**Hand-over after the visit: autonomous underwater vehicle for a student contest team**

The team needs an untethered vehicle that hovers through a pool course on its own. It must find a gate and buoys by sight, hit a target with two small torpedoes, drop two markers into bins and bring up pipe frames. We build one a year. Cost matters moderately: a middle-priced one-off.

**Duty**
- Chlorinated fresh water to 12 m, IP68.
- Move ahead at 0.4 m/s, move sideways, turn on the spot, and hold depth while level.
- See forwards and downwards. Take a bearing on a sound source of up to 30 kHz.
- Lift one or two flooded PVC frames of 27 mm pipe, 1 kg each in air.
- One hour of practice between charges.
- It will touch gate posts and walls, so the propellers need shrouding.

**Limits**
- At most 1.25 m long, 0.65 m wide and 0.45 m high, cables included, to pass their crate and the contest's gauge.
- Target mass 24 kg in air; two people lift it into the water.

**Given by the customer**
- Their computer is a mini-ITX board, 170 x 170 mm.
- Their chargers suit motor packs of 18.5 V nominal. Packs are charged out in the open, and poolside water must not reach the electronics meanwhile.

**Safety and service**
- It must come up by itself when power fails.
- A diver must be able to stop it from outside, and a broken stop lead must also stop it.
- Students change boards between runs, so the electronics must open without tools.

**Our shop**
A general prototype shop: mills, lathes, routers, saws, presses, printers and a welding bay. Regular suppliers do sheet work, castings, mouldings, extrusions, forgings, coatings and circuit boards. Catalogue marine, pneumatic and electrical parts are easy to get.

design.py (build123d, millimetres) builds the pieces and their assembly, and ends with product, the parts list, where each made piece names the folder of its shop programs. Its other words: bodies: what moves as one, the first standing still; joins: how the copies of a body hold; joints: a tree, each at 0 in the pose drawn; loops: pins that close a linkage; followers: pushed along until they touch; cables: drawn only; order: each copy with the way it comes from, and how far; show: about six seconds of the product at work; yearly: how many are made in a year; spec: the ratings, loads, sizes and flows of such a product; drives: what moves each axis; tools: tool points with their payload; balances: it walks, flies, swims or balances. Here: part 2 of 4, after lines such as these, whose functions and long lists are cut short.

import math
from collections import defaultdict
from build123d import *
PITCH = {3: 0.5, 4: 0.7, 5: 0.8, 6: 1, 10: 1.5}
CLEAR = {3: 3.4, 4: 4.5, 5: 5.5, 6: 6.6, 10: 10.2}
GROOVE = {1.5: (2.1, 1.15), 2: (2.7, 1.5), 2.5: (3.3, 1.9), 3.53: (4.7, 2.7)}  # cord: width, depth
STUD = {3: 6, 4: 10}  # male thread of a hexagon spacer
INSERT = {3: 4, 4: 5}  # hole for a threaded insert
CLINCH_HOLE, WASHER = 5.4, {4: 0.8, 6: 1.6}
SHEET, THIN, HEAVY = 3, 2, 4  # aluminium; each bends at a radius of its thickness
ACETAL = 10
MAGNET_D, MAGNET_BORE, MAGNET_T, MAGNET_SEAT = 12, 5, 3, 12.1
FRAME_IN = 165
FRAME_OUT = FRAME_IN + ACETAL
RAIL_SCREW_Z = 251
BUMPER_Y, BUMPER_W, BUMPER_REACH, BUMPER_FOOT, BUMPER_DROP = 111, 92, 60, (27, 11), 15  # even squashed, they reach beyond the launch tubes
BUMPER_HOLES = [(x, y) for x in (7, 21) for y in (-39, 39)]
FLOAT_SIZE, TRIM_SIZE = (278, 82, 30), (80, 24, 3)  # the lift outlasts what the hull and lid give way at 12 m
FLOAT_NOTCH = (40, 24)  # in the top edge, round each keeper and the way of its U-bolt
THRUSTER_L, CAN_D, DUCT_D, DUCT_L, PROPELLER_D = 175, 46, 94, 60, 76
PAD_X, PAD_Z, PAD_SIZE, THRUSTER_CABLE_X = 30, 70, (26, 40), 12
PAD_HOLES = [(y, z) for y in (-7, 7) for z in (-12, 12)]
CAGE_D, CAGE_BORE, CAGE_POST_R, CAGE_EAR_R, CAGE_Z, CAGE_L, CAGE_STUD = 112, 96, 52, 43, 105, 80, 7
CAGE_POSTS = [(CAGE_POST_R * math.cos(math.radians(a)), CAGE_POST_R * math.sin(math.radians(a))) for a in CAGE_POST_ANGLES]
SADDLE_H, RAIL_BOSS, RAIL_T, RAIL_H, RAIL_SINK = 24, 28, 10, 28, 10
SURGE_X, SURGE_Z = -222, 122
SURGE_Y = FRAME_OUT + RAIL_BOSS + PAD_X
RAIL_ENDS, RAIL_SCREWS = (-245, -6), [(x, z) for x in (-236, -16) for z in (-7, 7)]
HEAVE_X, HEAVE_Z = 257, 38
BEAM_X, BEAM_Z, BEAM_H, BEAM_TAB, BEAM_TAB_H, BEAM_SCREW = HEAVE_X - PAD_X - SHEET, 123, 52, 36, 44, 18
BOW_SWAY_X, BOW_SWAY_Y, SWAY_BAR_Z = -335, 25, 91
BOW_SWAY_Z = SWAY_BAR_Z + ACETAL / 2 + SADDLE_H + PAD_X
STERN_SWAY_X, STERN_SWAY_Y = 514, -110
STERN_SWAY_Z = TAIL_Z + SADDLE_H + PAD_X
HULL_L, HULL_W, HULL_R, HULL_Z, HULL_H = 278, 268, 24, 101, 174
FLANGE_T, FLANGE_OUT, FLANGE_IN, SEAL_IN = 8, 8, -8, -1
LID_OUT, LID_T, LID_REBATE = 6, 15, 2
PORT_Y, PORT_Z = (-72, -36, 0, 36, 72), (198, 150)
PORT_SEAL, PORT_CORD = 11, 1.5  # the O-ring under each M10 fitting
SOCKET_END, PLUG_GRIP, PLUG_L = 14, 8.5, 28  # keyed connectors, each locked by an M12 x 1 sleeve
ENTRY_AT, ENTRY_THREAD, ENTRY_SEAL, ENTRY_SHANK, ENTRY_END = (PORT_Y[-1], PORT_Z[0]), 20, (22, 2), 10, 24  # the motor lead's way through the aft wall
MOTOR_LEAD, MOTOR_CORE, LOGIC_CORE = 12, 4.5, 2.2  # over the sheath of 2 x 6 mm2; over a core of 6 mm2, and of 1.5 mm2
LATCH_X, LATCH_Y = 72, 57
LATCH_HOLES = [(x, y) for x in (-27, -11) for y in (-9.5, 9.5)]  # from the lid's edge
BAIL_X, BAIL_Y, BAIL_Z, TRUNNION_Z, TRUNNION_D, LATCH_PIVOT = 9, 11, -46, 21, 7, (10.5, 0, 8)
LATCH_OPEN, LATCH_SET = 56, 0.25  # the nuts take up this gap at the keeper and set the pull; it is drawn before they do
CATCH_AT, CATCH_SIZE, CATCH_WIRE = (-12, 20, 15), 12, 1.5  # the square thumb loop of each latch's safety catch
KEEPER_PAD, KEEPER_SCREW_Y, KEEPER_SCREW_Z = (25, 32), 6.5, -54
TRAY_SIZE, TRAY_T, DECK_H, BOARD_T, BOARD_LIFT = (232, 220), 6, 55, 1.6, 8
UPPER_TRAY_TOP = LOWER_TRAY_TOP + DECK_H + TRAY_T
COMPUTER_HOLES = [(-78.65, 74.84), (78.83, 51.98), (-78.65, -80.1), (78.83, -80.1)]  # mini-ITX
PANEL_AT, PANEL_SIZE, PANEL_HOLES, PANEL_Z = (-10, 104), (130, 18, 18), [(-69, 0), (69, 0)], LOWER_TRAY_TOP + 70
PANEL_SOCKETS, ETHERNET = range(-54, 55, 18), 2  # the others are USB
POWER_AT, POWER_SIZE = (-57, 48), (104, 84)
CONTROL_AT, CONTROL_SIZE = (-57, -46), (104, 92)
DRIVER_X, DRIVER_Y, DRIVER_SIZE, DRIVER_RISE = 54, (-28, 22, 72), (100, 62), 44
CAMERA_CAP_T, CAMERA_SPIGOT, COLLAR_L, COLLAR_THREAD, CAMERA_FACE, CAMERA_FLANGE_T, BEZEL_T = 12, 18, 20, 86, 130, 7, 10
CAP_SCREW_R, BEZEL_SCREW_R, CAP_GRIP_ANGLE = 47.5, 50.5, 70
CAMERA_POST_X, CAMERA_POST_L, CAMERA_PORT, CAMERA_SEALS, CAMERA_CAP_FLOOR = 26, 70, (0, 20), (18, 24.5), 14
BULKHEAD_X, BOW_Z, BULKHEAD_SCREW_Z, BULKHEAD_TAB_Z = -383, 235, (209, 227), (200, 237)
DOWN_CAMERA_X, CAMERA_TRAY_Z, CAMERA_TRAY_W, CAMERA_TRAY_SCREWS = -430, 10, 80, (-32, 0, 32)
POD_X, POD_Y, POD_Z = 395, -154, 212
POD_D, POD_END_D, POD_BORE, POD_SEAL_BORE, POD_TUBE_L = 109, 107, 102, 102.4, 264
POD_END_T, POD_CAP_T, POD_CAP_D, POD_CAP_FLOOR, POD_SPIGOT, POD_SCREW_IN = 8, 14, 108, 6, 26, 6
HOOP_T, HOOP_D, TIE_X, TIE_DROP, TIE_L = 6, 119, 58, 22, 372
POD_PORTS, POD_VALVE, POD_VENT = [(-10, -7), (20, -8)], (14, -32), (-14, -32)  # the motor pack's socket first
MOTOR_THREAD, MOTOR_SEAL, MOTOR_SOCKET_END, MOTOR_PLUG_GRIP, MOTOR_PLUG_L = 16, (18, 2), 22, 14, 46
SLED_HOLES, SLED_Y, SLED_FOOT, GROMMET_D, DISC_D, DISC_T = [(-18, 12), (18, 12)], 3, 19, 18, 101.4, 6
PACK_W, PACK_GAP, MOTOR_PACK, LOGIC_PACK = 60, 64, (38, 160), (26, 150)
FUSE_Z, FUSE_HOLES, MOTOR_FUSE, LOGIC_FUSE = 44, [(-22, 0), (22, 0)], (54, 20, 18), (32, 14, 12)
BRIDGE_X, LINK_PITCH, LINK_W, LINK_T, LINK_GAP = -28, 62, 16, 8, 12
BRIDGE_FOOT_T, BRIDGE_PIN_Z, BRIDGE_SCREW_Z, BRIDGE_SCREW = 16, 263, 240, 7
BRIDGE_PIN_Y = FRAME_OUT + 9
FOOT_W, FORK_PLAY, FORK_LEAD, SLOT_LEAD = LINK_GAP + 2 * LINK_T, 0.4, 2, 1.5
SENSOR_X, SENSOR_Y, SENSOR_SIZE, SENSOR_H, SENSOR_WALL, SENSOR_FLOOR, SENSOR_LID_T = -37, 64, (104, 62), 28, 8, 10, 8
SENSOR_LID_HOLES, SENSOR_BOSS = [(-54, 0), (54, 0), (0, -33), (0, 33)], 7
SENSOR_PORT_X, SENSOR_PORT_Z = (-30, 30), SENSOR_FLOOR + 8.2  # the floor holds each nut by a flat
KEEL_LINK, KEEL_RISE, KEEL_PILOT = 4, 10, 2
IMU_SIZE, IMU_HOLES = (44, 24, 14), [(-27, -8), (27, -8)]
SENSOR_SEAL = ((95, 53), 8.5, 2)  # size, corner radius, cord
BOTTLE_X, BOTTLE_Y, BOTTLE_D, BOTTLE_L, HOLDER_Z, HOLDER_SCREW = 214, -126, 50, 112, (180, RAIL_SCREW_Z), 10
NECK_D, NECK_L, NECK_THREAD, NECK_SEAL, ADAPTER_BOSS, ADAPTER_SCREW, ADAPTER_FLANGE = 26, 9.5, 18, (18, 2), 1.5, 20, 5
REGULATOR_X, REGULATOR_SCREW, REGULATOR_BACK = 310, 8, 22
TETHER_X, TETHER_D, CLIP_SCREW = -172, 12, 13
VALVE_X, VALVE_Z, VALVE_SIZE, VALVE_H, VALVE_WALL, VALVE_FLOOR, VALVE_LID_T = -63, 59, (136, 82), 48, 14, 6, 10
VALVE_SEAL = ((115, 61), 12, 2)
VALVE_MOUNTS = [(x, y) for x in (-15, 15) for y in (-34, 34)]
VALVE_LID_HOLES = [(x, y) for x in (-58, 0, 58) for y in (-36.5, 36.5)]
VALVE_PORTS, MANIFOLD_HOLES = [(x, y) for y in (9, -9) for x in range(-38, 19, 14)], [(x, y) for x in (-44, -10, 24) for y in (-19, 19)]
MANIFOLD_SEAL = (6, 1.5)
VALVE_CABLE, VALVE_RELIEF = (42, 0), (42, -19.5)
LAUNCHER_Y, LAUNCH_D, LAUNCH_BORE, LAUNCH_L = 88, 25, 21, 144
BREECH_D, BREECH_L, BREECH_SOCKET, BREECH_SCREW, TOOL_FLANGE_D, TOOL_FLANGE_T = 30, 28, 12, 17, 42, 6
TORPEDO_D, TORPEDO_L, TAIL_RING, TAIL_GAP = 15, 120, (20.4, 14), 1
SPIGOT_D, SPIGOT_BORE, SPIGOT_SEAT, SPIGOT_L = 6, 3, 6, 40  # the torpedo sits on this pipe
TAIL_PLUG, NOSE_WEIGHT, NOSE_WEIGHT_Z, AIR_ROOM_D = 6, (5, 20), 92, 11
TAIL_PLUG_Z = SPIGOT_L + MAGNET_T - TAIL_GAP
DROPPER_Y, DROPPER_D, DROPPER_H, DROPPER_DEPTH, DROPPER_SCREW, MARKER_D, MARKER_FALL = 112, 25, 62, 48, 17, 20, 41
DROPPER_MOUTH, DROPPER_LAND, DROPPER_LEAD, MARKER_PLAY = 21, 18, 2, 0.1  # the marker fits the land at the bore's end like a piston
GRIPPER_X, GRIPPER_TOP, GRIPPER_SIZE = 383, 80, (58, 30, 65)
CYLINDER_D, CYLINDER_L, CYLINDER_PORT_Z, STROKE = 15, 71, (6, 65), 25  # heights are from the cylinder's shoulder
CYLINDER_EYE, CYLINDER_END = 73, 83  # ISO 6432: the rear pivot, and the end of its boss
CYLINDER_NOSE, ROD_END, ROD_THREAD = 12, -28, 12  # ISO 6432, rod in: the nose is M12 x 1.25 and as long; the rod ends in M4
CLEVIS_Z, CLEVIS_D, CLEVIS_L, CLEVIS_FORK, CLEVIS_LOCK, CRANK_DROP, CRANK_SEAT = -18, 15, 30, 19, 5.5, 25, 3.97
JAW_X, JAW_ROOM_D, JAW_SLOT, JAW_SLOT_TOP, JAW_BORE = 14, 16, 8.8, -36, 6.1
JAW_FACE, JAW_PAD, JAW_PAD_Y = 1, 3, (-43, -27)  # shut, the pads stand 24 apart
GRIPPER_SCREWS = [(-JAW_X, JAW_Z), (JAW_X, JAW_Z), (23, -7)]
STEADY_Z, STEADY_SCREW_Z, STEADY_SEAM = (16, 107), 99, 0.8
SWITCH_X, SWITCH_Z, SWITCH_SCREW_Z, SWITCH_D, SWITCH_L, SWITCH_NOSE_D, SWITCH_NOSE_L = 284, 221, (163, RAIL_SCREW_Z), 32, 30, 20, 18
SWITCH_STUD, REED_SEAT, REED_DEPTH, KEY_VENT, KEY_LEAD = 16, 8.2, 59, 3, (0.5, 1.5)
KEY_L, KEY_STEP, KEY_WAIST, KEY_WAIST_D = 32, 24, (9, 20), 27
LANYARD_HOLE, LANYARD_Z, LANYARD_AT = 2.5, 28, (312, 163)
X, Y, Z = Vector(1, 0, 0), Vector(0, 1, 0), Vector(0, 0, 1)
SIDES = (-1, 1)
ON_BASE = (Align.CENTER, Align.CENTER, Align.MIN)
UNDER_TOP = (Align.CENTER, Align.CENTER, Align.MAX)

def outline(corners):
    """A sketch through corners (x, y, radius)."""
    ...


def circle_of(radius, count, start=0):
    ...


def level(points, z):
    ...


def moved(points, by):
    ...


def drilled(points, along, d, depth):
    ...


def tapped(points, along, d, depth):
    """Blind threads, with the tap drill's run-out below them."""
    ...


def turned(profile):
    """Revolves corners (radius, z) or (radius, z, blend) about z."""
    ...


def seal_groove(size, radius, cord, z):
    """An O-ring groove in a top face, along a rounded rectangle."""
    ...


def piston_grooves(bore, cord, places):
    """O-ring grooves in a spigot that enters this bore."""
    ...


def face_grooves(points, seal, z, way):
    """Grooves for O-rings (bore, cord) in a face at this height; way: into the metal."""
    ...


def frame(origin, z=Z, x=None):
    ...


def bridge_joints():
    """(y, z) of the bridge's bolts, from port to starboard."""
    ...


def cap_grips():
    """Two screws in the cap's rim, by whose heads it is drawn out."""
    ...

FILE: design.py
def make_hoop():
    """Forked, so that the pod lifts off its rods once four nuts are slackened."""
    rods = [(a * TIE_X, -TIE_DROP) for a in SIDES]
    with BuildPart() as hoop:
        with BuildSketch() as plan:
            Circle(HOOP_D / 2)
            with Locations(*rods):
                Circle(8)
            fillet([v for v in plan.vertices() if any(abs(math.dist((v.X, v.Y), r) - 8) < 0.01 for r in rods) and abs(math.hypot(v.X, v.Y) - HOOP_D / 2) < 0.01], 6)
            Circle(POD_END_D / 2 + 0.15, mode=Mode.SUBTRACT)
            with Locations(*moved(rods, (0, -HOOP_D / 4))):
                SlotCenterToCenter(HOOP_D / 2, CLEAR[6], rotation=90, mode=Mode.SUBTRACT)
        extrude(amount=HOOP_T)
    return hoop.part


# ======== Bridge and sensor box

def make_bridge_link():
    with BuildPart() as link:
        with BuildSketch():
            SlotCenterToCenter(LINK_PITCH, LINK_W)
        extrude(amount=LINK_T)
        drilled([(a * LINK_PITCH / 2, 0, 0) for a in SIDES], Z, CLEAR[4], LINK_T)
    return link.part


def bridge_foot(width):
    """The bolt lies along z through the origin; x points outboard."""
    inner, drop = FRAME_OUT - BRIDGE_PIN_Y, BRIDGE_SCREW_Z - BRIDGE_PIN_Z
    outer, top = inner + BRIDGE_FOOT_T, LINK_W / 2
    with BuildPart() as foot:
        extrude(outline([(inner, drop - 34, 0), (inner + 5, drop - 34, 2), (outer, drop - 9, 6), (outer, top, 4), (inner, top, 4)]), width / 2, both=True)
        drilled([(0, 0, -width / 2)], Z, CLEAR[4], width)
        drilled([(inner, drop, a * BRIDGE_SCREW) for a in SIDES], X, CLEAR[4], BRIDGE_FOOT_T)
    return foot.part


def make_bridge_foot():
    return bridge_foot(FOOT_W)


def make_bridge_fork():
    """Its chamfers lead the links past it, and the flared slot takes their bolt"""
    top, half, slot = LINK_W / 2, (FOOT_W - FORK_PLAY) / 2, CLEAR[4] / 2
    with BuildPart() as fork:
        add(bridge_foot(2 * half))
        flare = outline([(-slot, 0, 0), (slot, 0, 0), (slot, top - SLOT_LEAD, 0), (slot + SLOT_LEAD, top, 0), (-slot - SLOT_LEAD, top, 0), (-slot, top - SLOT_LEAD, 0)])
        extrude(flare, half, both=True, mode=Mode.SUBTRACT)
        for side in SIDES:
            lead_in = outline([(top, side * half, 0), (top - FORK_LEAD, side * half, 0), (top, side * (half - FORK_LEAD), 0)])
            extrude(Plane.YZ * lead_in, BRIDGE_FOOT_T, both=True, mode=Mode.SUBTRACT)
    return fork.part


def make_sensor_keel():
    half, top = LINK_PITCH / 2 + LINK_W / 2, KEEL_RISE + KEEL_PILOT
    with BuildPart() as keel:
        extrude(outline([(-half, -LINK_W / 2, 7), (half, -LINK_W / 2, 7), (half, top, 2), (-half, top, 7)]), LINK_GAP)
        drilled([(a * LINK_PITCH / 2, 0, 0) for a in SIDES], Z, CLEAR[4], LINK_GAP)
    return keel.part


def sensor_plan():
    """A boss stands out in the middle of each side."""
    with BuildSketch() as plan:
        RectangleRounded(*SENSOR_SIZE, 12)
        with Locations(*SENSOR_LID_HOLES):
            Circle(SENSOR_BOSS)
        fillet([v for v in plan.vertices() if any(abs(math.dist((v.X, v.Y), hole) - SENSOR_BOSS) < 0.01 for hole in SENSOR_LID_HOLES)
                and min(abs(abs(v.X) - SENSOR_SIZE[0] / 2), abs(abs(v.Y) - SENSOR_SIZE[1] / 2)) < 0.01], 6)
    return plan.sketch


def make_sensor_box():
    """The groove under its floor sets it square on the keel."""
    length, width = SENSOR_SIZE
    with BuildPart() as box:
        extrude(sensor_plan(), SENSOR_H)
        with BuildSketch(Plane.XY.offset(SENSOR_FLOOR)):
            RectangleRounded(length - 2 * SENSOR_WALL, width - 2 * SENSOR_WALL, 5)
        extrude(amount=SENSOR_H, mode=Mode.SUBTRACT)
        with Locations((BRIDGE_X - SENSOR_X, 0, 0)):
            Box(LINK_GAP + 0.1, 2 * width, KEEL_PILOT, align=ON_BASE, mode=Mode.SUBTRACT)
        seal_groove(*SENSOR_SEAL, SENSOR_H)
        drilled(level(SENSOR_LID_HOLES, SENSOR_H), -Z, INSERT[4], 10)
        drilled(level(IMU_HOLES, SENSOR_FLOOR), -Z, INSERT[3], 6)
        drilled([(x, width / 2, SENSOR_PORT_Z) for x in SENSOR_PORT_X], -Y, CLEAR[10], SENSOR_WALL)
    return box.part


def make_sensor_lid():
    with BuildPart() as lid:
        extrude(sensor_plan(), SENSOR_LID_T)
        drilled(level(SENSOR_LID_HOLES, 0), Z, CLEAR[4], SENSOR_LID_T)
    return lid.part


# ======== Gas system, tools and kill switch

def bottle_holder(bore, half, reach):
    """The bottle's axis is z; the flat edge lies on the port plate."""
    back = -FRAME_IN - BOTTLE_Y
    with BuildPart() as holder:
        extrude(outline([(-half, back, 0), (half, back, 0), (half, reach, 12), (-half, reach, 12)]), ACETAL / 2, both=True)
        drilled([(0, 0, -ACETAL / 2)], Z, bore, ACETAL)
        tapped([(a * HOLDER_SCREW, back, 0) for a in SIDES], Y, 4, 11.2)
    return holder.part


def make_bottle_collar():
    return bottle_holder(BOTTLE_D + 0.4, 33, 33)


def make_bottle_seat():
    """The adapter is screwed to its underside; the bottle's neck passes through it untouched."""
    with BuildPart() as seat:
        add(bottle_holder(NECK_D + 0.4, 27, 22))
        drilled([(a * ADAPTER_SCREW, 0, -ACETAL / 2) for a in SIDES], Z, 4, ACETAL)
    return seat.part


def make_valve_box():
    length, width = VALVE_SIZE
    with BuildPart() as box:
        with BuildSketch():
            RectangleRounded(length, width, 8)
        extrude(amount=VALVE_H)
        with BuildSketch(Plane.XY.offset(VALVE_FLOOR)):
            RectangleRounded(length - 2 * VALVE_WALL, width - 2 * VALVE_WALL, 8.5)
        extrude(amount=VALVE_H, mode=Mode.SUBTRACT)
        seal_groove(*VALVE_SEAL, VALVE_H)
        tapped(level(VALVE_LID_HOLES, VALVE_H), -Z, 4, 12)
        tapped(level(VALVE_MOUNTS, 0), Z, 5, 12)
    return box.part


def make_valve_lid():
    """The manifold sits on its inside and feeds the fittings through it."""
    with BuildPart() as lid:
        with BuildSketch():
            RectangleRounded(*VALVE_SIZE, 8)
        extrude(amount=VALVE_LID_T)
        drilled(level(VALVE_LID_HOLES, 0), Z, CLEAR[4], VALVE_LID_T)
        drilled(level(VALVE_PORTS, 0), Z, 5, VALVE_LID_T)
        drilled(level([VALVE_CABLE, VALVE_RELIEF], 0), Z, 10, VALVE_LID_T)
        tapped(level(MANIFOLD_HOLES, 0), Z, 3, 6)
    return lid.part


def make_launch_tube():
    """z = 0 lies on the floor of the breech's socket; the muzzle points to +z, and takes a finger."""
    bore, out, length = LAUNCH_BORE / 2, LAUNCH_D / 2, BREECH_SOCKET + SHEET + LAUNCH_L
    return make_plain([(bore, 0), (out, 0), (out, length), (bore + 0.8, length), (bore, length - 0.8)])


def flanged_barrel(d, length, bore, depth, screw, seat):
    """z = 0 is the flange's face and the bore's mouth; a seat (diameter, depth) lies at the bore's end, and an M5 air port blows through it."""
    out, flange = d / 2, TOOL_FLANGE_D / 2
    with BuildPart() as barrel:
        turned([(0, 0), (flange, 0), (flange, TOOL_FLANGE_T - 1), (flange - 1, TOOL_FLANGE_T), (out, TOOL_FLANGE_T), (out, length - 3), (out - 3, length), (0, length)])
        drilled([(0, 0, 0)], Z, bore, depth)
        drilled([(0, 0, depth)], Z, *seat)
        drilled([(0, 0, depth)], Z, 5 - PITCH[5], length - depth)
        drilled([(0, 0, length)], -Z, 5, 6)
        drilled([(a * screw, 0, 0) for a in SIDES], Z, 3, TOOL_FLANGE_T)
    return barrel.part


def make_breech():
    return flanged_barrel(BREECH_D, BREECH_L, LAUNCH_D + 0.2, BREECH_SOCKET, BREECH_SCREW, (SPIGOT_D + 0.1, SPIGOT_SEAT))


def make_spigot():
    """z = 0 is the floor of the breech's socket. The air passes through it, and blows the torpedo off."""
    bore, out = SPIGOT_BORE / 2, SPIGOT_D / 2
    return make_plain([(bore, -SPIGOT_SEAT), (out, -SPIGOT_SEAT), (out, SPIGOT_L), (bore, SPIGOT_L)])


def make_torpedo():
    """The tail is at z = 0. The nose weight brings its centre of mass ahead of its lift, the air room makes it weightless in water,
    and the ring tail, which stands out in the flow, keeps it straight."""
    r, ring, chord = TORPEDO_D / 2, TAIL_RING[0] / 2, TAIL_RING[1]
    bore, seat, neck, room = SPIGOT_D / 2 + 0.2, TAIL_PLUG / 2 + 0.1, NOSE_WEIGHT[0] / 2 + 0.1, AIR_ROOM_D / 2
    shoulder, nose = TAIL_PLUG_Z + TAIL_PLUG, NOSE_WEIGHT_Z + NOSE_WEIGHT[1]
    inside = [(0, 0), (bore + 0.6, 0), (bore, 1), (bore, TAIL_PLUG_Z - 1), (seat, TAIL_PLUG_Z), (seat, shoulder), (neck, shoulder), (neck, shoulder + 1.5),
              (room, shoulder + 3.5), (room, NOSE_WEIGHT_Z - 1), (neck, NOSE_WEIGHT_Z + 2), (neck, nose), (0, nose)]
    with BuildPart() as torpedo:
        with BuildSketch(Plane.XZ):
            with BuildLine():
                Polyline((r, TORPEDO_L - 26), (r, 36), (5, 0), (0, 0), (0, TORPEDO_L))
                Spline((0, TORPEDO_L), (r - 2.5, TORPEDO_L - 8), (r, TORPEDO_L - 26), tangents=((1, 0), (0, -1)))
            make_face()
        revolve(axis=Axis.Z)
        fins = outline([(0.5 - ring, 0, 0), (ring - 0.5, 0, 0), (ring - 0.5, chord, 0), (r - 1, 30, 0), (1 - r, 30, 0), (0.5 - ring, chord, 0)])
        for plane in (Plane.XZ, Plane.YZ):
            extrude(plane * fins, 0.6, both=True)
        turned([(ring - 1, 0), (ring, 0), (ring, chord), (ring - 1, chord)])
        revolve(Plane.XZ * outline([(*c, 0) for c in inside]), Axis.Z, mode=Mode.SUBTRACT)
    return torpedo.part


def make_dropper():
    """The air drives the marker along the land, out of the magnet's reach; below it the marker falls free. A cone leads it in."""
    land, mouth, land_z = MARKER_D + MARKER_PLAY, DROPPER_MOUTH / 2, DROPPER_DEPTH - DROPPER_LAND
    with BuildPart() as dropper:
        add(flanged_barrel(DROPPER_D, DROPPER_H, land, DROPPER_DEPTH, DROPPER_SCREW, (MAGNET_SEAT, MAGNET_T)))
        bore = outline([(0, 0, 0), (mouth, 0, 0), (mouth, land_z - DROPPER_LEAD, 0), (land / 2, land_z, 0), (0, land_z, 0)])
        revolve(Plane.XZ * bore, Axis.Z, mode=Mode.SUBTRACT)
    return dropper.part


def make_gripper_body():
    """The origin is the cylinder's shoulder; either cheek may lie on a side plate."""
    width, depth, height = GRIPPER_SIZE
    *pivots, upper = [(x, -depth / 2, z) for x, z in GRIPPER_SCREWS]
    with BuildPart() as body:
        extrude(Plane.XZ * outline([(-width / 2, 0, 4), (-width / 2, -height, 12), (width / 2, -height, 12), (width / 2, 0, 4)]), depth / 2, both=True)
        with Locations((0, 0, JAW_SLOT_TOP)):
            Box(width, JAW_SLOT, height, align=UNDER_TOP, mode=Mode.SUBTRACT)
        drilled([(0, 0, -CYLINDER_NOSE)], -Z, JAW_ROOM_D, height)
        drilled([(0, 0, 0)], -Z, CYLINDER_NOSE, CYLINDER_NOSE)
        drilled([upper], Y, CLEAR[4], depth)
        drilled(pivots, Y, JAW_BORE, depth)
    return body.part


def make_jaw():
    """As it hangs when shut, its pivot the origin: the slotted arm takes the clevis's pin, and the flat hook goes under a 27 mm pipe."""
    far = Vector(-JAW_X, STROKE / 2)
    near, far = far.normalized() * (JAW_X - 0.3), far.normalized() * (far.length + 0.3)
    with BuildPart() as jaw:
        with BuildSketch():
            Circle(6)
            SlotCenterPoint(far / 2, far, 10.5)
            add(outline([(-5, 0, 0), (JAW_FACE, -22, 20), (JAW_FACE, -49, 6), (-JAW_X - 3, -49, 1.5), (-JAW_X - 3, -54, 2), (10, -58, 10), (13, -22, 30), (5, 0, 0)]))
            SlotCenterPoint((near + far) / 2, far, 4.4, mode=Mode.SUBTRACT)
        extrude(amount=HEAVY / 2, both=True)
        drilled([(0, 0, -HEAVY)], Z, JAW_BORE, 2 * HEAVY)
    return jaw.part


def make_clevis():
    """The rod enters at z = 0, and is locked by a set screw that a key reaches along the jaws' slot; the fork straddles both jaws."""
    with BuildPart() as clevis:
        Cylinder(CLEVIS_D / 2, CLEVIS_L, align=UNDER_TOP)
        with Locations((0, 0, -CLEVIS_L)):
            Box(CLEVIS_D, JAW_SLOT, CLEVIS_FORK, align=ON_BASE, mode=Mode.SUBTRACT)
        drilled([(0, 0, 0)], -Z, 4, CLEVIS_L - CLEVIS_FORK)
        drilled([(CLEVIS_D / 2, 0, -CLEVIS_LOCK)], -X, 3, CLEVIS_D / 2)
        drilled([(0, -CLEVIS_D / 2, -CRANK_DROP)], Y, CRANK_SEAT, CLEVIS_D)
    return clevis.part


def make_cylinder_steady():
    """Sleeves the cylinder, and keeps it from turning by its upper fitting; the back, at +y, lies on the side plate."""
    low, high = STEADY_Z
    half, back = 11, GRIPPER_SIZE[1] / 2
    with BuildPart() as steady:
        extrude(Plane.XY.offset(low) * outline([(-half, back, 0), (-half, -half, 8), (half, -half, 8), (half, back, 0)]), high - low)
        fillet([e for e in steady.edges().group_by(Axis.Z)[-1] if e.center().Y < back - 1], 3)
        drilled([(0, 0, low)], Z, CYLINDER_D + 0.5, CYLINDER_END + 1.5 - low)
        with Locations((0, -half, low)):
            Box(STEADY_SEAM, 2, STEADY_SCREW_Z - low, align=ON_BASE, mode=Mode.SUBTRACT)
        drilled([(0, back, STEADY_SCREW_Z)], -Y, CLEAR[4], back + half)
        drilled([(0, -half, STEADY_SCREW_Z)], Y, 8, 1)
        drilled([(-half, 0, CYLINDER_PORT_Z[1])], X, 10.5, 2 * half)
    return steady.part


def make_switch_plate():
    """The switch's axis is the origin."""
    low, high = (z - SWITCH_Z for z in SWITCH_SCREW_Z)
    with BuildPart() as plate:
        extrude(outline([(-9, low - 8, 6), (9, low - 8, 6), (20, 0, 30), (9, high + 8, 6), (-9, high + 8, 6), (-20, 0, 30)]), ACETAL)
        drilled([(0, 0, 0)], Z, 20.2, ACETAL)
        drilled([(0, low, 0), (0, high, 0)], Z, 4, ACETAL)
    return plate.part


def make_switch_housing():
    """z = 0 bears on the switch plate; a reed contact is potted in its bore."""
    out, nose, top = SWITCH_D / 2, SWITCH_NOSE_D / 2, SWITCH_L + SWITCH_NOSE_L
    with BuildPart() as housing:
        turned([(0, -SWITCH_STUD), (9, -SWITCH_STUD), (10, 1 - SWITCH_STUD), (10, -3), (9, -3), (9, 0), (out, 0), (out, SWITCH_L - 1), (out - 1, SWITCH_L),
                (nose, SWITCH_L), (nose, top - 1), (nose - 1, top), (0, top)])
        piston_grooves(SWITCH_NOSE_D + 0.1, 1.5, [SWITCH_L + SWITCH_NOSE_L / 2])
        drilled([(0, 0, -SWITCH_STUD)], Z, REED_SEAT, REED_DEPTH)
    return housing.part


def make_switch_key():
    """Its magnet keeps the reed closed; pulled off by its waist or its lanyard, it stops the vehicle."""
    out, waist, bore, floor = SWITCH_D / 2 + 1, KEY_WAIST_D / 2, SWITCH_NOSE_D / 2 + 0.05, SWITCH_NOSE_L + 0.5
    (flare, lead), (low, high) = KEY_LEAD, KEY_WAIST
    with BuildPart() as key:
        turned([(0, floor), (bore, floor), (bore, lead), (bore + flare, 0), (out - 1, 0), (out, 1), (out, low), (waist, low), (waist, high), (out, high),
                (out, KEY_STEP - 1), (out - 1, KEY_STEP), (waist, KEY_STEP), (waist, KEY_L - 1), (waist - 1, KEY_L), (0, KEY_L)])
        drilled([(0, 0, floor)], Z, MAGNET_SEAT, MAGNET_T)
        drilled([(0, 0, 0)], Z, KEY_VENT, KEY_L)  # lets the water in and out
        drilled([(-waist, 0, LANYARD_Z)], X, LANYARD_HOLE, KEY_WAIST_D)
    return key.part


# ======== Bought units

def make_thruster_can():
    with BuildPart() as can:
        turned([(20, 10), (CAN_D / 2, 10), (CAN_D / 2, 110), (20, 110)])
        with Locations((PAD_X - 4.75, 0, PAD_Z)):
            Box(9.5, *PAD_SIZE)
        drilled([(PAD_X, y, PAD_Z + z) for y, z in PAD_HOLES], -X, 4, 8.5)
    return can.part


def make_thruster_end():
    """Carries the rear bearing, the brushes and the moulded cable entry."""
    with BuildPart() as end:
        turned([(0, 0), (CAN_D / 2, 0, 5), (CAN_D / 2, 10), (20, 10), (20, 18), (9.5, 18), (9.5, 12), (6, 12), (6, 10), (0, 10)])
        piston_grooves(40, 1.5, [14])
        with Locations(*[(a * 11.5, 0, 18) for a in SIDES]):
            Box(4, 6, 10, align=ON_BASE)
        with Locations(*[(a * 8.5, 0, 25) for a in SIDES]):
            Box(2.8, 5, 5)
        with Locations((THRUSTER_CABLE_X, 0, 0)):
            Cylinder(5, 6, align=UNDER_TOP)
    return end.part


def make_thruster_duct():
    """The nose with the front bearing and the shaft seal, four struts and the Kort nozzle."""
    inlet, out, throat = THRUSTER_L - DUCT_L, DUCT_D / 2, PROPELLER_D / 2 + 1
    with BuildPart() as duct:
        turned([(9.5, 102), (20, 102), (20, 110), (CAN_D / 2, 110), (CAN_D / 2, 118, 10), (11, 136), (8, 136), (8, 131), (3.5, 131), (3.5, 110), (6, 110), (6, 108), (9.5, 108)])
        piston_grooves(40, 1.5, [106])
        turned([(throat + 4, inlet, 1.5), (out, inlet, 1.5), (out, inlet + 30, 60), (out - 3, THRUSTER_L), (throat + 1.5, THRUSTER_L), (throat, inlet + 16, 30)])
        with Locations((0, 0, inlet + 8)), PolarLocations(30, 4, 45):
            Box(28, 3, 12)
        with Locations(*[(0, a * CAGE_EAR_R, CAGE_Z) for a in SIDES]):
            Cylinder(3.8, 20, align=ON_BASE)
        drilled([(0, a * CAGE_EAR_R, CAGE_Z) for a in SIDES], Z, 3, 8)
    return duct.part


def make_thruster_armature():
    """Shaft, commutator, windings and laminated core."""
    with BuildPart() as armature:
        turned([(0, 11), (3, 11), (3, 18), (4.5, 18), (4.5, 21), (7, 21), (7, 30), (13, 33), (13, 38), (15, 38), (15, 88), (13, 88), (13, 94),
                (4.5, 97), (4.5, 102), (3, 102), (3, 160), (0, 160)])
    return armature.part


def make_propeller():
    pitch, middle = 56, 150
    with BuildPart() as propeller:
        turned([(0, 138), (10, 138), (10, 162, 10), (4, 172), (0, 172)])
        for way in SIDES:
            for radius, chord, thick in ((6, 16, 4), (16, 26, 3.2), (26, 32, 2.4), (33, 26, 1.8), (37.5, 9, 1.2)):
                with BuildSketch(Plane((way * radius, 0, middle), x_dir=way * Y, z_dir=way * X)):
                    Ellipse(chord / 2, thick / 2, rotation=math.degrees(math.atan2(pitch, 2 * math.pi * radius)))
            loft()
        drilled([(0, 0, 138)], Z, 6, 22)
    return propeller.part


def make_ring(bore, outside, length):
    with BuildPart() as ring:
        Cylinder(outside / 2, length, align=ON_BASE)
        drilled([(0, 0, 0)], Z, bore, length)
    return ring.part


def make_latch_base():
    """The pivot lies outboard of the U-bolt's line, so that the pull holds the lever down."""
    with BuildPart() as base:
        with Locations((-19, 0, 0)):
            Box(32, 28, 2, align=ON_BASE)
        extrude(Plane.XZ * outline([(-35, 2, 0), (15, 2, 5), (15, 14, 5), (-35, 12, 3)]), 5, both=True)
        with Locations((0, 0, 2)):
            Box(80, 6.4, 20, align=ON_BASE, mode=Mode.SUBTRACT)
        with Locations(Plane(LATCH_PIVOT, z_dir=Y)):
            Cylinder(2, 12)
        drilled(level(LATCH_HOLES, 0), Z, CLEAR[4], 2)
        x, y, z = CATCH_AT
        with Locations((x, y - (CATCH_SIZE - CATCH_WIRE) / 2, 0)):
            Box(5, CATCH_WIRE, z, align=ON_BASE)
        with BuildSketch(Plane.XY.offset(z)), Locations((x, y)):
            RectangleRounded(CATCH_SIZE, CATCH_SIZE, CATCH_WIRE)
            Rectangle(CATCH_SIZE - 2 * CATCH_WIRE, CATCH_SIZE - 2 * CATCH_WIRE, mode=Mode.SUBTRACT)
        extrude(amount=CATCH_WIRE)
    return base.part


def make_latch_lever():
    with BuildPart() as lever:
        extrude(Plane.XZ * outline([(15, 3, 4), (15, 26, 5), (-20, 25, 0), (-20, 17, 0), (-12, 17, 0), (-12, 2, 1), (-8, 2, 1), (-6, 14, 3), (4, 14, 3), (5, 3, 3)]), 3, both=True)
        drilled([Vector(LATCH_PIVOT) - 5 * Y], Y, 4.1, 10)
        drilled([(BAIL_X, -5, TRUNNION_Z)], Y, TRUNNION_D + 0.1, 10)
    return lever.part


def make_latch_trunnion():
    with BuildPart() as trunnion:
        with Locations((BAIL_X, 0, TRUNNION_Z)):
            Cylinder(TRUNNION_D / 2, 2 * BAIL_Y, rotation=(90, 0, 0))
        with Locations(*[(BAIL_X, a * BAIL_Y, TRUNNION_Z) for a in SIDES]):
            Box(8, 9, TRUNNION_D)
        drilled([(BAIL_X, a * BAIL_Y, 0) for a in SIDES], Z, 4.3, 40)
    return trunnion.part


def make_latch_grip():
    with BuildPart() as grip:
        with Locations((-43, 0, TRUNNION_Z)):
            Box(46, 10, 11)
        fillet(grip.edges().filter_by(Axis.X) + grip.edges().group_by(Axis.X)[0], 4)
    return grip.part


def make_latch_bail():
    top = TRUNNION_Z + 10
    with BuildPart() as bail:
        with BuildLine(Plane.YZ) as path:
            FilletPolyline((-BAIL_Y, top), (-BAIL_Y, BAIL_Z), (BAIL_Y, BAIL_Z), (BAIL_Y, top), radius=5)
        with BuildSketch(Plane((0, -BAIL_Y, top))):
            Circle(2)
        sweep(path=path.line)
    return bail.part


def make_keeper():
    face, seat = FLANGE_OUT - LID_OUT, BAIL_Z + 2 + LATCH_SET
    with BuildPart() as keeper:
        with Locations((face + 1, 0, KEEPER_SCREW_Z + 6)):
            Box(2, KEEPER_PAD[0] - 2, 22)
        hook = [(face + 1, seat + 4, 0), (face + 1, seat, 0), (BAIL_X + 2.2, seat, 1.5), (BAIL_X + 2.2, seat - 4, 0), (BAIL_X + 4.2, seat - 4, 0), (BAIL_X + 4.2, seat + 3, 4)]
        extrude(Plane.XZ * outline(hook), 5, both=True)
        drilled([(face, a * KEEPER_SCREW_Y, KEEPER_SCREW_Z) for a in SIDES], X, CLEAR[4], 2)
    return keeper.part


def hexagon(across, height, z=0):
    with BuildSketch(Plane.XY.offset(z)) as flats:
        RegularPolygon(across / 2, 6, major_radius=False)
    extrude(flats.sketch, height)


def make_port_fitting(nose, bore, shank, nose_d=13):
    """M10, with an O-ring in the face of its head: a penetrator, a plug, a valve, a socket or the pressure sensor."""
    with BuildPart() as fitting:
        hexagon(16, 5)
        turned([(0, -shank), (5, -shank), (5, 0), (nose_d / 2, 0), (nose_d / 2, 5 + nose), (0, 5 + nose)])
        face_grooves([(0, 0)], (PORT_SEAL, PORT_CORD), 0, Z)
        if bore:
            drilled([(0, 0, -shank)], Z, bore, shank + 3)
            drilled([(0, 0, 3)], Z, 8.2, nose + 2)  # the jacket is potted here
    return fitting.part


def make_motor_penetrator():
    """The cores pass its shank side by side; they and the end of the sheath are potted in its cup."""
    with BuildPart() as fitting:
        hexagon(30, 7)
        turned([(0, -ENTRY_SHANK), (ENTRY_THREAD / 2 - 1, -ENTRY_SHANK), (ENTRY_THREAD / 2, 1 - ENTRY_SHANK), (ENTRY_THREAD / 2, ENTRY_END), (0, ENTRY_END)])
        face_grooves([(0, 0)], ENTRY_SEAL, 0, Z)
        drilled([(0, 0, -ENTRY_SHANK)], Z, MOTOR_LEAD + 1, ENTRY_SHANK + 3)
        drilled([(0, 0, 3)], Z, MOTOR_LEAD + 3, ENTRY_END)
    return fitting.part


def make_socket(shank=14, sleeve=12):
    return make_port_fitting(SOCKET_END - 5, 0, shank, sleeve)


def make_plug(d=15, thread=12, grip=PLUG_GRIP, length=PLUG_L):
    """z = 0 meets the socket's end; the moulding tapers to the lead."""
    return make_plain([(0, 0), (thread / 2, 0), (thread / 2, -grip), (d / 2, -grip), (d / 2, 0.65 * length - grip), (d / 4 + 1, length - grip), (0, length - grip)])


def make_motor_socket():
    with BuildPart() as socket:
        hexagon(24, 7)
        turned([(0, -20), (MOTOR_THREAD / 2, -20), (MOTOR_THREAD / 2, 0), (10, 0), (10, MOTOR_SOCKET_END), (0, MOTOR_SOCKET_END)])
        face_grooves([(0, 0)], MOTOR_SEAL, 0, Z)
    return socket.part


def make_push_in():
    with BuildPart() as fitting:
        hexagon(8, 5)
        turned([(0, -4), (2.5, -4), (2.5, 0), (4, 0), (4, 13), (4.5, 13), (4.5, 15), (0, 15)])
        drilled([(0, 0, -4)], Z, 2.5, 10)
        drilled([(0, 0, 5)], Z, 4.1, 10)
    return fitting.part


def make_spacer(d, length):
    """Male thread below z = 0, female thread in the top."""
    with BuildPart() as spacer:
        hexagon(d + 2.5 if d == 3 else d + 3, length)
        Cylinder(d / 2, STUD[d], align=UNDER_TOP)
        drilled([(0, 0, length)], -Z, d, min(length - 1, 10))
    return spacer.part


def make_computer():
    """A mini-ITX board with its heat sink and fan, memory and rear sockets."""
    with BuildPart() as computer:
        Box(170, 170, BOARD_T, align=ON_BASE)
        for x, y, length, width, height in ((0, -5, 64, 64, 32), (0, -62, 130, 8, 22), (5, 72, 130, 26, 28), (62, 0, 10, 50, 14)):
            with Locations((x, y, BOARD_T)):
                Box(length, width, height, align=ON_BASE)
        drilled([(0, -5, 34)], -Z, 56, 10)
        drilled(level(COMPUTER_HOLES, 0), Z, 4, BOARD_T)
    return computer.part


def make_module(size, holes):
    """A potted module on a flange with two screw holes."""
    spread = [2 * abs(v) + 8 for v in holes[0]]
    with BuildPart() as module:
        Box(*size, align=ON_BASE)
        Box(max(size[0], spread[0]), max(size[1], spread[1]), 2, align=ON_BASE)
        drilled(level(holes, 0), Z, CLEAR[3], 2)
    return module.part


def make_socket_panel():
    """Brings the computer's sockets up under the lid."""
    with BuildPart() as panel:
        add(make_module(PANEL_SIZE, PANEL_HOLES))
        for k, x in enumerate(PANEL_SOCKETS):
            with Locations((x, 0, PANEL_SIZE[2])):
                Box(12.5, 11 if k == ETHERNET else 5.1, 9, align=UNDER_TOP, mode=Mode.SUBTRACT)
    return panel.part


def make_camera():
    with BuildPart() as camera:
        Box(2 * CAMERA_POST_X + 8, 38, 2, align=ON_BASE)
        Box(38, 38, 16, align=ON_BASE)
        turned([(0, 16), (8, 16), (8, 24), (12, 26), (12, 37), (9, 37), (8, 35), (0, 35)])
        drilled([(a * CAMERA_POST_X, 0, 0) for a in SIDES], Z, CLEAR[3], 2)
    return camera.part


def make_manifold():
    """Six solenoid valves on a base; an O-ring seals each port to the lid."""
    with BuildPart() as manifold:
        with Locations((-10, 0, 0)):
            Box(78, 46, 4, align=UNDER_TOP)
        with Locations((-10, 0, -4)), GridLocations(11, 0, 6, 1):
            Box(10, 28, 32, align=UNDER_TOP)
        drilled(level(VALVE_PORTS, 0), -Z, 3, 3)
        face_grooves(VALVE_PORTS, MANIFOLD_SEAL, 0, -Z)
        drilled(level(MANIFOLD_HOLES, 0), -Z, CLEAR[3], 4)
    return manifold.part


def make_pack(thickness, length):
    with BuildPart() as pack:
        Box(PACK_W, thickness, length, align=(Align.CENTER, Align.MIN, Align.MIN))
        fillet(pack.edges().filter_by(Axis.Z), 3)
    return pack.part


def make_motor_fuse():
    """A holder with its cover; the leads' ring terminals enter from the sides, and its base has two threaded inserts."""
    with BuildPart() as holder:
        Box(*MOTOR_FUSE, align=ON_BASE)
        fillet(holder.edges().filter_by(Axis.Z) + holder.edges().group_by(Axis.Z)[-1], 2)
        drilled(level(FUSE_HOLES, 0), Z, 3, 8)
    return holder.part


def make_strap():
    height = MOTOR_PACK[0] + THIN + LOGIC_PACK[0]
    with BuildPart() as strap:
        with BuildSketch():
            RectangleRounded(PACK_W + 2, height + 2, 4)
            RectangleRounded(PACK_W, height, 3, mode=Mode.SUBTRACT)
        extrude(amount=20)
    return strap.part

def make_bottle():
    """z = 0 is the shoulder; the neck points down."""
    with BuildPart() as bottle:
        turned([(0, -20), (NECK_THREAD / 2, -20), (NECK_THREAD / 2, -NECK_L), (NECK_D / 2, -NECK_L), (NECK_D / 2, 0), (BOTTLE_D / 2, 0, 8),
                (BOTTLE_D / 2, BOTTLE_L, 12), (0, BOTTLE_L)])
        turned_room = outline([(0, -20, 0), (4, -20, 0), (4, 4, 0), (22, 4, 6), (22, BOTTLE_L - 4, 9), (0, BOTTLE_L - 4, 0)])
        revolve(Plane.XZ * turned_room, Axis.Z, mode=Mode.SUBTRACT)
    return bottle.part


def make_bottle_valve():
    """z = 0 lies under the bottle seat. The bottle's M18 x 1.5 neck closes on its boss, metal to metal, round an O-ring."""
    with BuildPart() as valve:
        hexagon(NECK_D, 22, -22)
        with BuildSketch():
            SlotOverall(2 * ADAPTER_SCREW + 12, NECK_D + 4)
        extrude(amount=-ADAPTER_FLANGE)
        Cylinder(NECK_D / 2, ADAPTER_BOSS, align=ON_BASE)
        drilled([(0, 0, ADAPTER_BOSS)], -Z, NECK_THREAD + 2 * GROOVE[NECK_SEAL[1]][0], GROOVE[NECK_SEAL[1]][1])
        drilled([(0, 0, 0)], -Z, NECK_THREAD, 10)
        drilled([(0, 0, 0)], -Z, 4, 18)
        drilled([(0, 0, -16)], Y, 4.1, 13)
        drilled([(a * ADAPTER_SCREW, 0, 0) for a in SIDES], -Z, CLEAR[4], ADAPTER_FLANGE)
    return valve.part


def make_regulator():
    """Its flat back, toward -y, lies on the side plate; z = 0 is level with its screws."""
    with BuildPart() as regulator:
        turned([(0, -38), (12, -38), (19, -30), (19, 10), (21, 10), (21, 14), (13, 20), (13, 28, 3), (5, 30), (5, 34), (0, 34)])
        with Locations((0, -REGULATOR_BACK / 2, -8)):
            Box(28, REGULATOR_BACK, 30)
        with Locations((-10, 12, 12)):
            Cylinder(2.5, 26, align=ON_BASE)
        drilled([(a * REGULATOR_SCREW, -REGULATOR_BACK, 0) for a in SIDES], Y, 4, 12)
    return regulator.part


def make_cylinder():
    """ISO 6432, 10 mm bore, with an M5 port at each end and the pivot eye at the rear."""
    r = CYLINDER_D / 2
    with BuildPart() as cylinder:
        turned([(0, -CYLINDER_NOSE), (6, -CYLINDER_NOSE), (6, 0), (r, 0), (r, 13), (r - 1, 13), (r - 1, CYLINDER_L - 13), (r, CYLINDER_L - 13),
                (r, CYLINDER_L), (6, CYLINDER_L), (6, CYLINDER_END), (0, CYLINDER_END)])
        with Locations(*[(0, a * 8, CYLINDER_EYE - 6) for a in SIDES]):
            Box(CYLINDER_D, 8, 20, align=ON_BASE, mode=Mode.SUBTRACT)
        drilled([(0, -r, CYLINDER_EYE)], Y, 4, CYLINDER_D)
        drilled([(0, 0, -CYLINDER_NOSE)], Z, 4.06, 30)
        drilled([(0, 0, 16)], Z, 10, STROKE + 10)
        drilled([(-r, 0, z) for z in CYLINDER_PORT_Z], X, 5, 4.5)
    return cylinder.part


def make_piston():
    """Rod out."""
    with BuildPart() as piston:
        turned([(0, ROD_END - STROKE), (2, ROD_END - STROKE), (2, 16), (4.97, 16), (4.97, 26), (0, 26)])
    return piston.part


def make_hydrophone():
    with BuildPart() as hydrophone:
        turned([(0, 16), (5, 16), (5, 0), (7, 0), (7, -5), (4.75, -7), (4.75, -38, 4), (0, -38)])
    return hydrophone.part


def make_plain(profile):
    with BuildPart() as solid:
        turned(profile)
    return solid.part


def make_pin(d, length, lead=0):
    with BuildPart() as pin:
        Cylinder(d / 2, length, align=ON_BASE)
        if lead:
            chamfer(pin.edges().filter_by(GeomType.CIRCLE), lead)
    return pin.part


def make_jaw_bush():
    with BuildPart() as bush:
        add(make_pin(6, GRIPPER_SIZE[1], 0.4))
        drilled([(0, 0, 0)], Z, 4.3, GRIPPER_SIZE[1])
    return bush.part


def make_jaw_pad():
    """A rubber channel over the jaw's inner edge."""
    low, high = JAW_PAD_Y
    with BuildPart() as pad:
        with Locations((JAW_FACE - JAW_PAD, low, 0)):
            Box(JAW_PAD + 6, high - low, HEAVY + 2, align=(Align.MIN, Align.MIN, Align.CENTER))
        with Locations((JAW_FACE, low, 0)):
            Box(6, high - low, HEAVY, align=(Align.MIN, Align.MIN, Align.CENTER), mode=Mode.SUBTRACT)
    return pad.part


def make_float():
    with BuildPart() as block:
        with BuildSketch():
            RectangleRounded(*FLOAT_SIZE[:2], 8)
            with Locations([(side * LATCH_X, FLOAT_SIZE[1] / 2) for side in SIDES]):
                Rectangle(*FLOAT_NOTCH, align=(Align.CENTER, Align.MAX), mode=Mode.SUBTRACT)
        extrude(amount=FLOAT_SIZE[2])
    return block.part


def make_bumper():
    """x = 0 lies on the nose bar's front edge, which takes the push, and z = 0 on its top."""
    length, height = BUMPER_FOOT
    section = outline([(0, 0, 0), (length, 0, 0), (length, height, 2), (-BUMPER_REACH, height, 8), (-BUMPER_REACH, -BUMPER_DROP, 8), (0, -BUMPER_DROP, 2)])
    with BuildPart() as bumper:
        extrude(Plane.XZ * section, BUMPER_W / 2, both=True)
        drilled(level(BUMPER_HOLES, 0), Z, CLEAR[4], height)
    return bumper.part


def make_grommet():
    neck, lip, bore = GROMMET_D / 2, GROMMET_D / 2 + 1.2, GROMMET_D / 2 - 3
    return make_plain([(bore, -2), (lip, -2, 1), (lip, 0), (neck, 0), (neck, THIN), (lip, THIN), (lip, THIN + 2, 1), (bore, THIN + 2)])


def make_tether_clip():
    with BuildPart() as clip:
        Cylinder(TETHER_D / 2 + 1, 10)
        with Locations((CLIP_SCREW / 2 + 3, TETHER_D / 2, 0)):
            Box(CLIP_SCREW + 6, 2, 10)
        drilled([(0, 0, -5)], Z, TETHER_D, 10)
        drilled([(CLIP_SCREW, 0, 0)], Y, CLEAR[4], TETHER_D)
    return clip.part


def make_tether_plug():
    r = TETHER_D / 2
    return make_plain([(0, 0), (4, 0), (r, 6), (r, 26), (r + 1, 26), (r + 1, 40, 2), (0, 40)])


def make_leak_probe():
    with BuildPart() as probe:
        Box(8, 20, 4, align=ON_BASE)
    return probe.part


def make_ball(d):
    with BuildPart() as ball:
        Sphere(d / 2)
    return ball.part


def make_o_ring(bore, cord):
    with BuildPart() as ring:
        Torus((bore + cord) / 2, cord / 2)
    return ring.part


def make_cord_ring(size, radius, cord):
    """An O-ring as it lies in its groove; z = 0 is the grooved face."""
    height = cord / 2 - GROOVE[cord][1]
    with BuildSketch(Plane.XY.offset(height)) as line:
        RectangleRounded(*size, radius)
    with BuildPart() as ring:
        path = line.sketch.wire()
        with BuildSketch(Plane(path @ 0, z_dir=path % 0)):
            Circle(cord / 2)
        sweep(path=path)
    return ring.part


def make_button_screw(d, length):
    """ISO 7380."""
    r, h = 0.95 * d, 0.55 * d
    with BuildPart() as screw:
        turned([(0, -length), (0.38 * d, -length), (d / 2, 0.12 * d - length), (d / 2, 0), (r, 0), (r, 0.15 * h), (0.8 * r, 0.7 * h, 0.4 * d), (0.41 * r, h), (0, h)])
        with BuildSketch(Plane.XY.offset(h)):
            RegularPolygon(0.31 * d, 6, major_radius=False)
        extrude(amount=-0.6 * h, mode=Mode.SUBTRACT)
    return screw.part


def make_hexagon_screw(length):
    """ISO 4017 M5, threaded up to its head."""
    with BuildPart() as screw:
        hexagon(8, 3.5)
        turned([(0, -length), (1.9, -length), (2.5, 0.6 - length), (2.5, 0), (0, 0)])
    return screw.part


def make_cap_screw(d, length):
    """ISO 4762."""
    r = {3: 2.75, 4: 3.5}[d]
    with BuildPart() as screw:
        turned([(0, -length), (0.38 * d, -length), (d / 2, 0.12 * d - length), (d / 2, 0), (r, 0), (r, 0.9 * d), (r - 0.1 * d, d), (0, d)])
        with BuildSketch(Plane.XY.offset(d)):
            RegularPolygon(0.4 * d, 6, major_radius=False)
        extrude(amount=-0.55 * d, mode=Mode.SUBTRACT)
    return screw.part


def make_set_screw(d, length):
    """ISO 4026."""
    with BuildPart() as screw:
        turned([(0, -length), (0.38 * d, -length), (d / 2, 0.12 * d - length), (d / 2, 0), (0, 0)])
        with BuildSketch():
            RegularPolygon(d / 4, 6, major_radius=False)
        extrude(amount=-0.65 * d, mode=Mode.SUBTRACT)
    return screw.part


def make_insert(d, length):
    return make_plain([(d / 2, 0), (d / 2, -length), (INSERT[d] / 2, -length), (INSERT[d] / 2, 0)])


def make_clinch_nut():
    return make_plain([(2, -0.9), (CLINCH_HOLE / 2, -0.9), (CLINCH_HOLE / 2, 0), (3.95, 0), (3.95, 2), (2, 2)])


def make_thumb_nut():
    return make_plain([(2, 0), (4, 0), (4, 5.2), (8, 5.2), (8, 9.2), (2, 9.2)])


def make_nut(d, height, insert=0):
    across = {3: 5.5, 4: 7, 5: 8, 6: 10, 10: 16, 20: 24}[d]
    with BuildPart() as nut:
        hexagon(across, height)
        if insert:
            with Locations((0, 0, height)):
                Cone(0.47 * across, 0.4 * across, insert, align=ON_BASE)
        drilled([(0, 0, 0)], Z, d, height + insert)
    return nut.part


# ======== Where each copy lies, in the order of assembly

places, joins, bodies = defaultdict(list), [], {"frame": []}
joints, loops, followers, drives, tools = [], [], [], [], []


def place(piece, *spots):
    places[piece] += spots
    return [f"{piece}-{k + 1}" for k in range(len(places[piece]) - len(spots), len(places[piece]))]


def xyz(vector):
    return [round(v, 3) + 0 for v in Vector(vector)]


def way(at, local=Z):
    return (at * Pos(local)).position - at.position


def point(at, *local):
    return (at * Pos(*local)).position


def flipped(at):
    return at * Rot(180, 0, 0)


def put(copies, source=None, travel=80, **more):
    return [{"put": copies, **({"from": xyz(source), "travel": travel} if source is not None else {}), **more}]


def fit(piece, spots, travel=40):
    """Screws, nuts and fittings: each comes in along its own axis."""
    batches = defaultdict(list)
    for copy, spot in zip(place(piece, *spots), spots):
        batches[tuple(xyz(way(spot)))].append(copy)
    return [step for source, copies in batches.items() for step in put(copies, source, travel)]


def sealed(piece, spots):
    """M10 fittings, each on its O-ring."""
    seat = Pos(0, 0, GROOVE[PORT_CORD][1] - PORT_CORD / 2)
    return fit("Port O-ring", [spot * seat for spot in spots], 10) + fit(piece, spots)


def pressed(piece, host, spots):
    """Inserts and clinch nuts."""
    steps = fit(piece, spots, 12)
    joined([host], copies_in(steps), "press")
    return steps


def washered(piece, spots):
    return fit("Washer M4", spots, 10) + fit(piece, [spot * Pos(0, 0, WASHER[4]) for spot in spots])


def copies_in(steps):
    return [copy for step in steps for copy in step["put"]]


def group(name, steps, source=None, travel=200, **more):
    return [{"group": name, "steps": steps}] + put(["@" + name], source, travel, **more)


def spots(at, points, z=0):
    return [at * Pos(x, y, z) for x, y in points]


def outside(side, points, off=0):
    """On the outer face of a side plate, pointing outward."""
    return [frame((x, side * (FRAME_OUT + off), z), side * Y) for x, z in points]


def joined(firsts, seconds, how):
    joins.extend([a, b, how] for a in firsts for b in seconds)


THRUSTERS = {
    "surge port": frame((SURGE_X, -SURGE_Y, SURGE_Z), X, Y),
    "surge starboard": frame((SURGE_X, SURGE_Y, SURGE_Z), X, -Y),
    "heave fore": frame((-HEAVE_X, 0, HEAVE_Z), Z, X),
    "heave aft": frame((HEAVE_X, 0, HEAVE_Z), Z, -X),
    "sway bow": frame((BOW_SWAY_X, BOW_SWAY_Y, BOW_SWAY_Z), -Y, -Z),
    "sway stern": frame((STERN_SWAY_X, STERN_SWAY_Y, STERN_SWAY_Z), Y, -Z),
}
BOW_CAMERA = frame((BULKHEAD_X, 0, BOW_Z), -X, -Y)
DOWN_CAMERA = frame((DOWN_CAMERA_X, 0, CAMERA_TRAY_Z + SHEET + CAMERA_FACE + BEZEL_T), -Z, -X)
POD = frame((POD_X, POD_Y + POD_END_T, POD_Z), Y, -X)
POD_CAP = POD * Pos(0, 0, POD_TUBE_L) * Rot(0, 180, 0)
SLED = POD_CAP * Pos(0, SLED_Y, POD_CAP_FLOOR)
FUSE_SEAT = SLED * frame((0, 0, FUSE_Z), Y, X)
VALVE_LID = frame((VALVE_X, FRAME_IN - VALVE_H, VALVE_Z), -Y, X)
SWITCH = frame((SWITCH_X, -FRAME_IN, SWITCH_Z), -Y, X)
REGULATOR = Pos(REGULATOR_X, FRAME_OUT + REGULATOR_BACK, RAIL_SCREW_Z)
TETHER_PLUG = Pos(TETHER_X, -FRAME_OUT - TETHER_D / 2 - 1, RAIL_SCREW_Z - 14)
BRIDGE = bridge_joints()
BRIDGE_FREE = {"bridge nut": 360}
BRIDGE_OPEN, UNDER_SENSOR_BOX = {**BRIDGE_FREE, "bridge": 131}, (3, 6)  # those latches open only once the bridge is clear
SENSOR = Pos(SENSOR_X, SENSOR_Y, BRIDGE[KEEL_LINK][1] + KEEL_RISE)
POWER_BOARD = Pos(*POWER_AT, UPPER_TRAY_TOP + BOARD_LIFT)
CONTROL_BOARD = Pos(*CONTROL_AT, UPPER_TRAY_TOP + BOARD_LIFT)
DRIVER_BOARDS = [frame((DRIVER_X, y - BOARD_LIFT, UPPER_TRAY_TOP + DRIVER_RISE), -Y, X) for y in DRIVER_Y]
HULL_PORTS = {(end, row, y): frame((end * HULL_L / 2, y, z), end * X) for end in SIDES for row, z in enumerate(PORT_Z) for y in PORT_Y}
# For each end wall and row of the hull, from port to starboard; a lead that ends in no socket here has its plug at its other end
PORT_USES = {(-1, 0): ("Thruster socket", "Thruster socket", "Pressure sensor", "Thruster socket", "Hydrophone socket"),
             (-1, 1): ("Penetrator", "Signal socket", "Vent plug", "Signal socket", "Valve socket"),
             (1, 0): ("Blank plug", "Thruster socket", "Thruster socket", "Thruster socket", "Motor penetrator"),
             (1, 1): ("Kill socket", "Blank plug", "Penetrator", "Signal socket", "Signal socket")}
FITTINGS = defaultdict(list)
for (end, row), uses in PORT_USES.items():
    for y, use in zip(PORT_Y, uses):
        FITTINGS[use].append(HULL_PORTS[end, row, y])
[ENTRY] = FITTINGS.pop("Motor penetrator")
POD_SOCKETS = [flipped(at) for at in spots(POD_CAP, POD_PORTS, -POD_CAP_T)]
PANEL = Pos(*PANEL_AT, PANEL_Z)
SPLICE = frame((168, -166, 204), (8, 40, 10))


def thruster(name, caged):
    """The thruster, with its cage if it stands outside the frame."""
    at = THRUSTERS[name]
    fixed = place("Thruster can", at) + place("Thruster end", at) + place("Thruster duct", at) + place("Thruster magnets", at * Pos(0, 0, 34))
    fixed += place("Thruster bearing", at * Pos(0, 0, 12), at * Pos(0, 0, 102)) + place("Thruster shaft seal", at * Pos(0, 0, 131))
    fixed += place("Thruster O-ring", at * Pos(0, 0, 14), at * Pos(0, 0, 106))
    bodies[name] = place("Thruster armature", at) + place("Propeller", at)
    joints.append({"name": name, "type": "hinge", "on": "frame", "moves": name, "at": xyz(at.position), "axis": xyz(way(at))})
    drives.append({"joint": name, "by": [fixed[0], bodies[name][0]], "rated": 0.2, "peak": 0.28, "speed": 18000})
    steps = put(fixed + bodies[name])
    if caged:
        rear = CAGE_Z + CAGE_L
        steps += put(place("Cage ring", at * Pos(0, 0, CAGE_Z - THIN)), -way(at), 130)
        steps += fit("Button screw M3x8", [flipped(s) for s in spots(at, [(0, a * CAGE_EAR_R) for a in SIDES], CAGE_Z - THIN)])
        steps += fit("Cage post", spots(at, CAGE_POSTS, CAGE_Z), 100) + fit("Cage ring", [at * Pos(0, 0, rear)])
        steps += fit("Lock nut M3", [*map(flipped, spots(at, CAGE_POSTS, CAGE_Z - THIN)), *spots(at, CAGE_POSTS, rear + THIN)])
    return steps


def pad(name, off=0):
    """On a thruster's mounting pad, pointing away from the can."""
    return THRUSTERS[name] * frame((PAD_X + off, 0, PAD_Z), X, Y)


def surge_unit(side, name):
    rail = Pos(0, side * FRAME_OUT, SURGE_Z) * Rot(0 if side > 0 else 180, 0, 0)
    steps = thruster(name, True) + put(place("Surge rail", rail), -side * Y)
    steps += fit("Cap screw M4x25", spots(pad(name, RAIL_BOSS - RAIL_SINK), PAD_HOLES))
    return group(name, steps, side * Y) + fit("Button screw M5x20", outside(side, moved(RAIL_SCREWS, (0, SURGE_Z)), RAIL_T))


def sway_unit(name, caged, bar, at, thickness, screw):
    steps = thruster(name, caged) + fit("Saddle", [pad(name)]) + put(place(bar, at), -Z)
    return steps + fit(screw, spots(pad(name, SADDLE_H + thickness), PAD_HOLES))


def heave_unit(end, name):
    steps = thruster(name, False) + put(place("Heave beam", frame((end * BEAM_X, 0, BEAM_Z), end * X, Z)), -end * X)
    return steps + fit("Button screw M4x10", spots(pad(name, SHEET), PAD_HOLES))


def camera_pod(name, at):
    inside = CAMERA_CAP_FLOOR
    posts = [(a * CAMERA_POST_X, 0) for a in SIDES]
    cap = put(place("Camera cap", at))
    for z in CAMERA_SEALS:
        cap += fit("Camera O-ring", [at * Pos(0, 0, z)])
    cap += fit("Button screw M4x8", [at * frame(*grip) for grip in cap_grips()])
    cap += sealed("Penetrator", [flipped(at * Pos(*CAMERA_PORT))]) + fit("Spacer M3x70", spots(at, posts, inside))
    cap += fit("Camera", [at * Pos(0, 0, inside + CAMERA_POST_L)]) + fit("Button screw M3x8", spots(at, posts, inside + CAMERA_POST_L + 2))
    steps = put(place("Camera housing", at)) + put(place("Camera collar", at * Pos(0, 0, CAMERA_CAP_T)), -way(at)) + group(name + " cap", cap, -way(at))
    face = at * Pos(0, 0, CAMERA_FACE)
    return steps + fit("Window O-ring", [face * Pos(0, 0, 1.25 - GROOVE[2.5][1])]) + fit("Window", [face]) + fit("Bezel", [face])


def bow_unit():
    """The bulkhead with the forward camera and both launchers."""
    steps = camera_pod("bow camera", BOW_CAMERA) + fit("Button screw M4x20", spots(BOW_CAMERA, circle_of(BEZEL_SCREW_R, 6, 30), CAMERA_FACE + BEZEL_T))
    steps += put(place("Bulkhead", frame((BULKHEAD_X, 0, BOW_Z), X, Z)), X)
    steps += fit("Button screw M4x25", [flipped(s) for s in spots(BOW_CAMERA, circle_of(CAP_SCREW_R, 4, 45), -SHEET)])
    for side, name in zip(SIDES, ("port torpedo", "starboard torpedo")):
        at = frame((BULKHEAD_X + SHEET, side * LAUNCHER_Y, BOW_Z), X, Y)
        floor = flipped(at * Pos(0, 0, BREECH_SOCKET))
        breech, spigot, tube = place("Breech", at), place("Spigot", floor), place("Launch tube", floor)
        magnet, tail = place("Spigot magnet", floor * Pos(0, 0, SPIGOT_L)), floor * Pos(0, 0, TAIL_GAP)
        joined(breech, spigot + tube, "glue")  # epoxy
        joined(spigot, magnet, "glue")
        launcher = put(breech) + put(spigot, -X) + put(magnet, -X) + put(tube, -X)
        steps += group(name + " launcher", launcher + fit("Push-in fitting", [at * Pos(0, 0, BREECH_L)]), X)
        steps += fit("Button screw M3x8", [flipped(s) for s in spots(at, [(a * BREECH_SCREW, 0) for a in SIDES], -SHEET)])
        body, weight, pin = place("Torpedo", tail), place("Nose weight", tail * Pos(0, 0, NOSE_WEIGHT_Z)), place("Tail plug", tail * Pos(0, 0, TAIL_PLUG_Z))
        joined(body, weight + pin, "glue")
        bodies[name] = body + weight + pin
        # A finger pushes it home; a puff of air unloads it
        joints.append({"name": name, "type": "slide", "on": "frame", "moves": name, "at": xyz(tail.position), "axis": xyz(-X),
                       "range": [0, 260], "comes_out": True, "holds_by": magnet + pin})
        loading.extend(group(name, put(body) + put(weight, X, 130) + put(pin, X), -X, 260))
    return steps
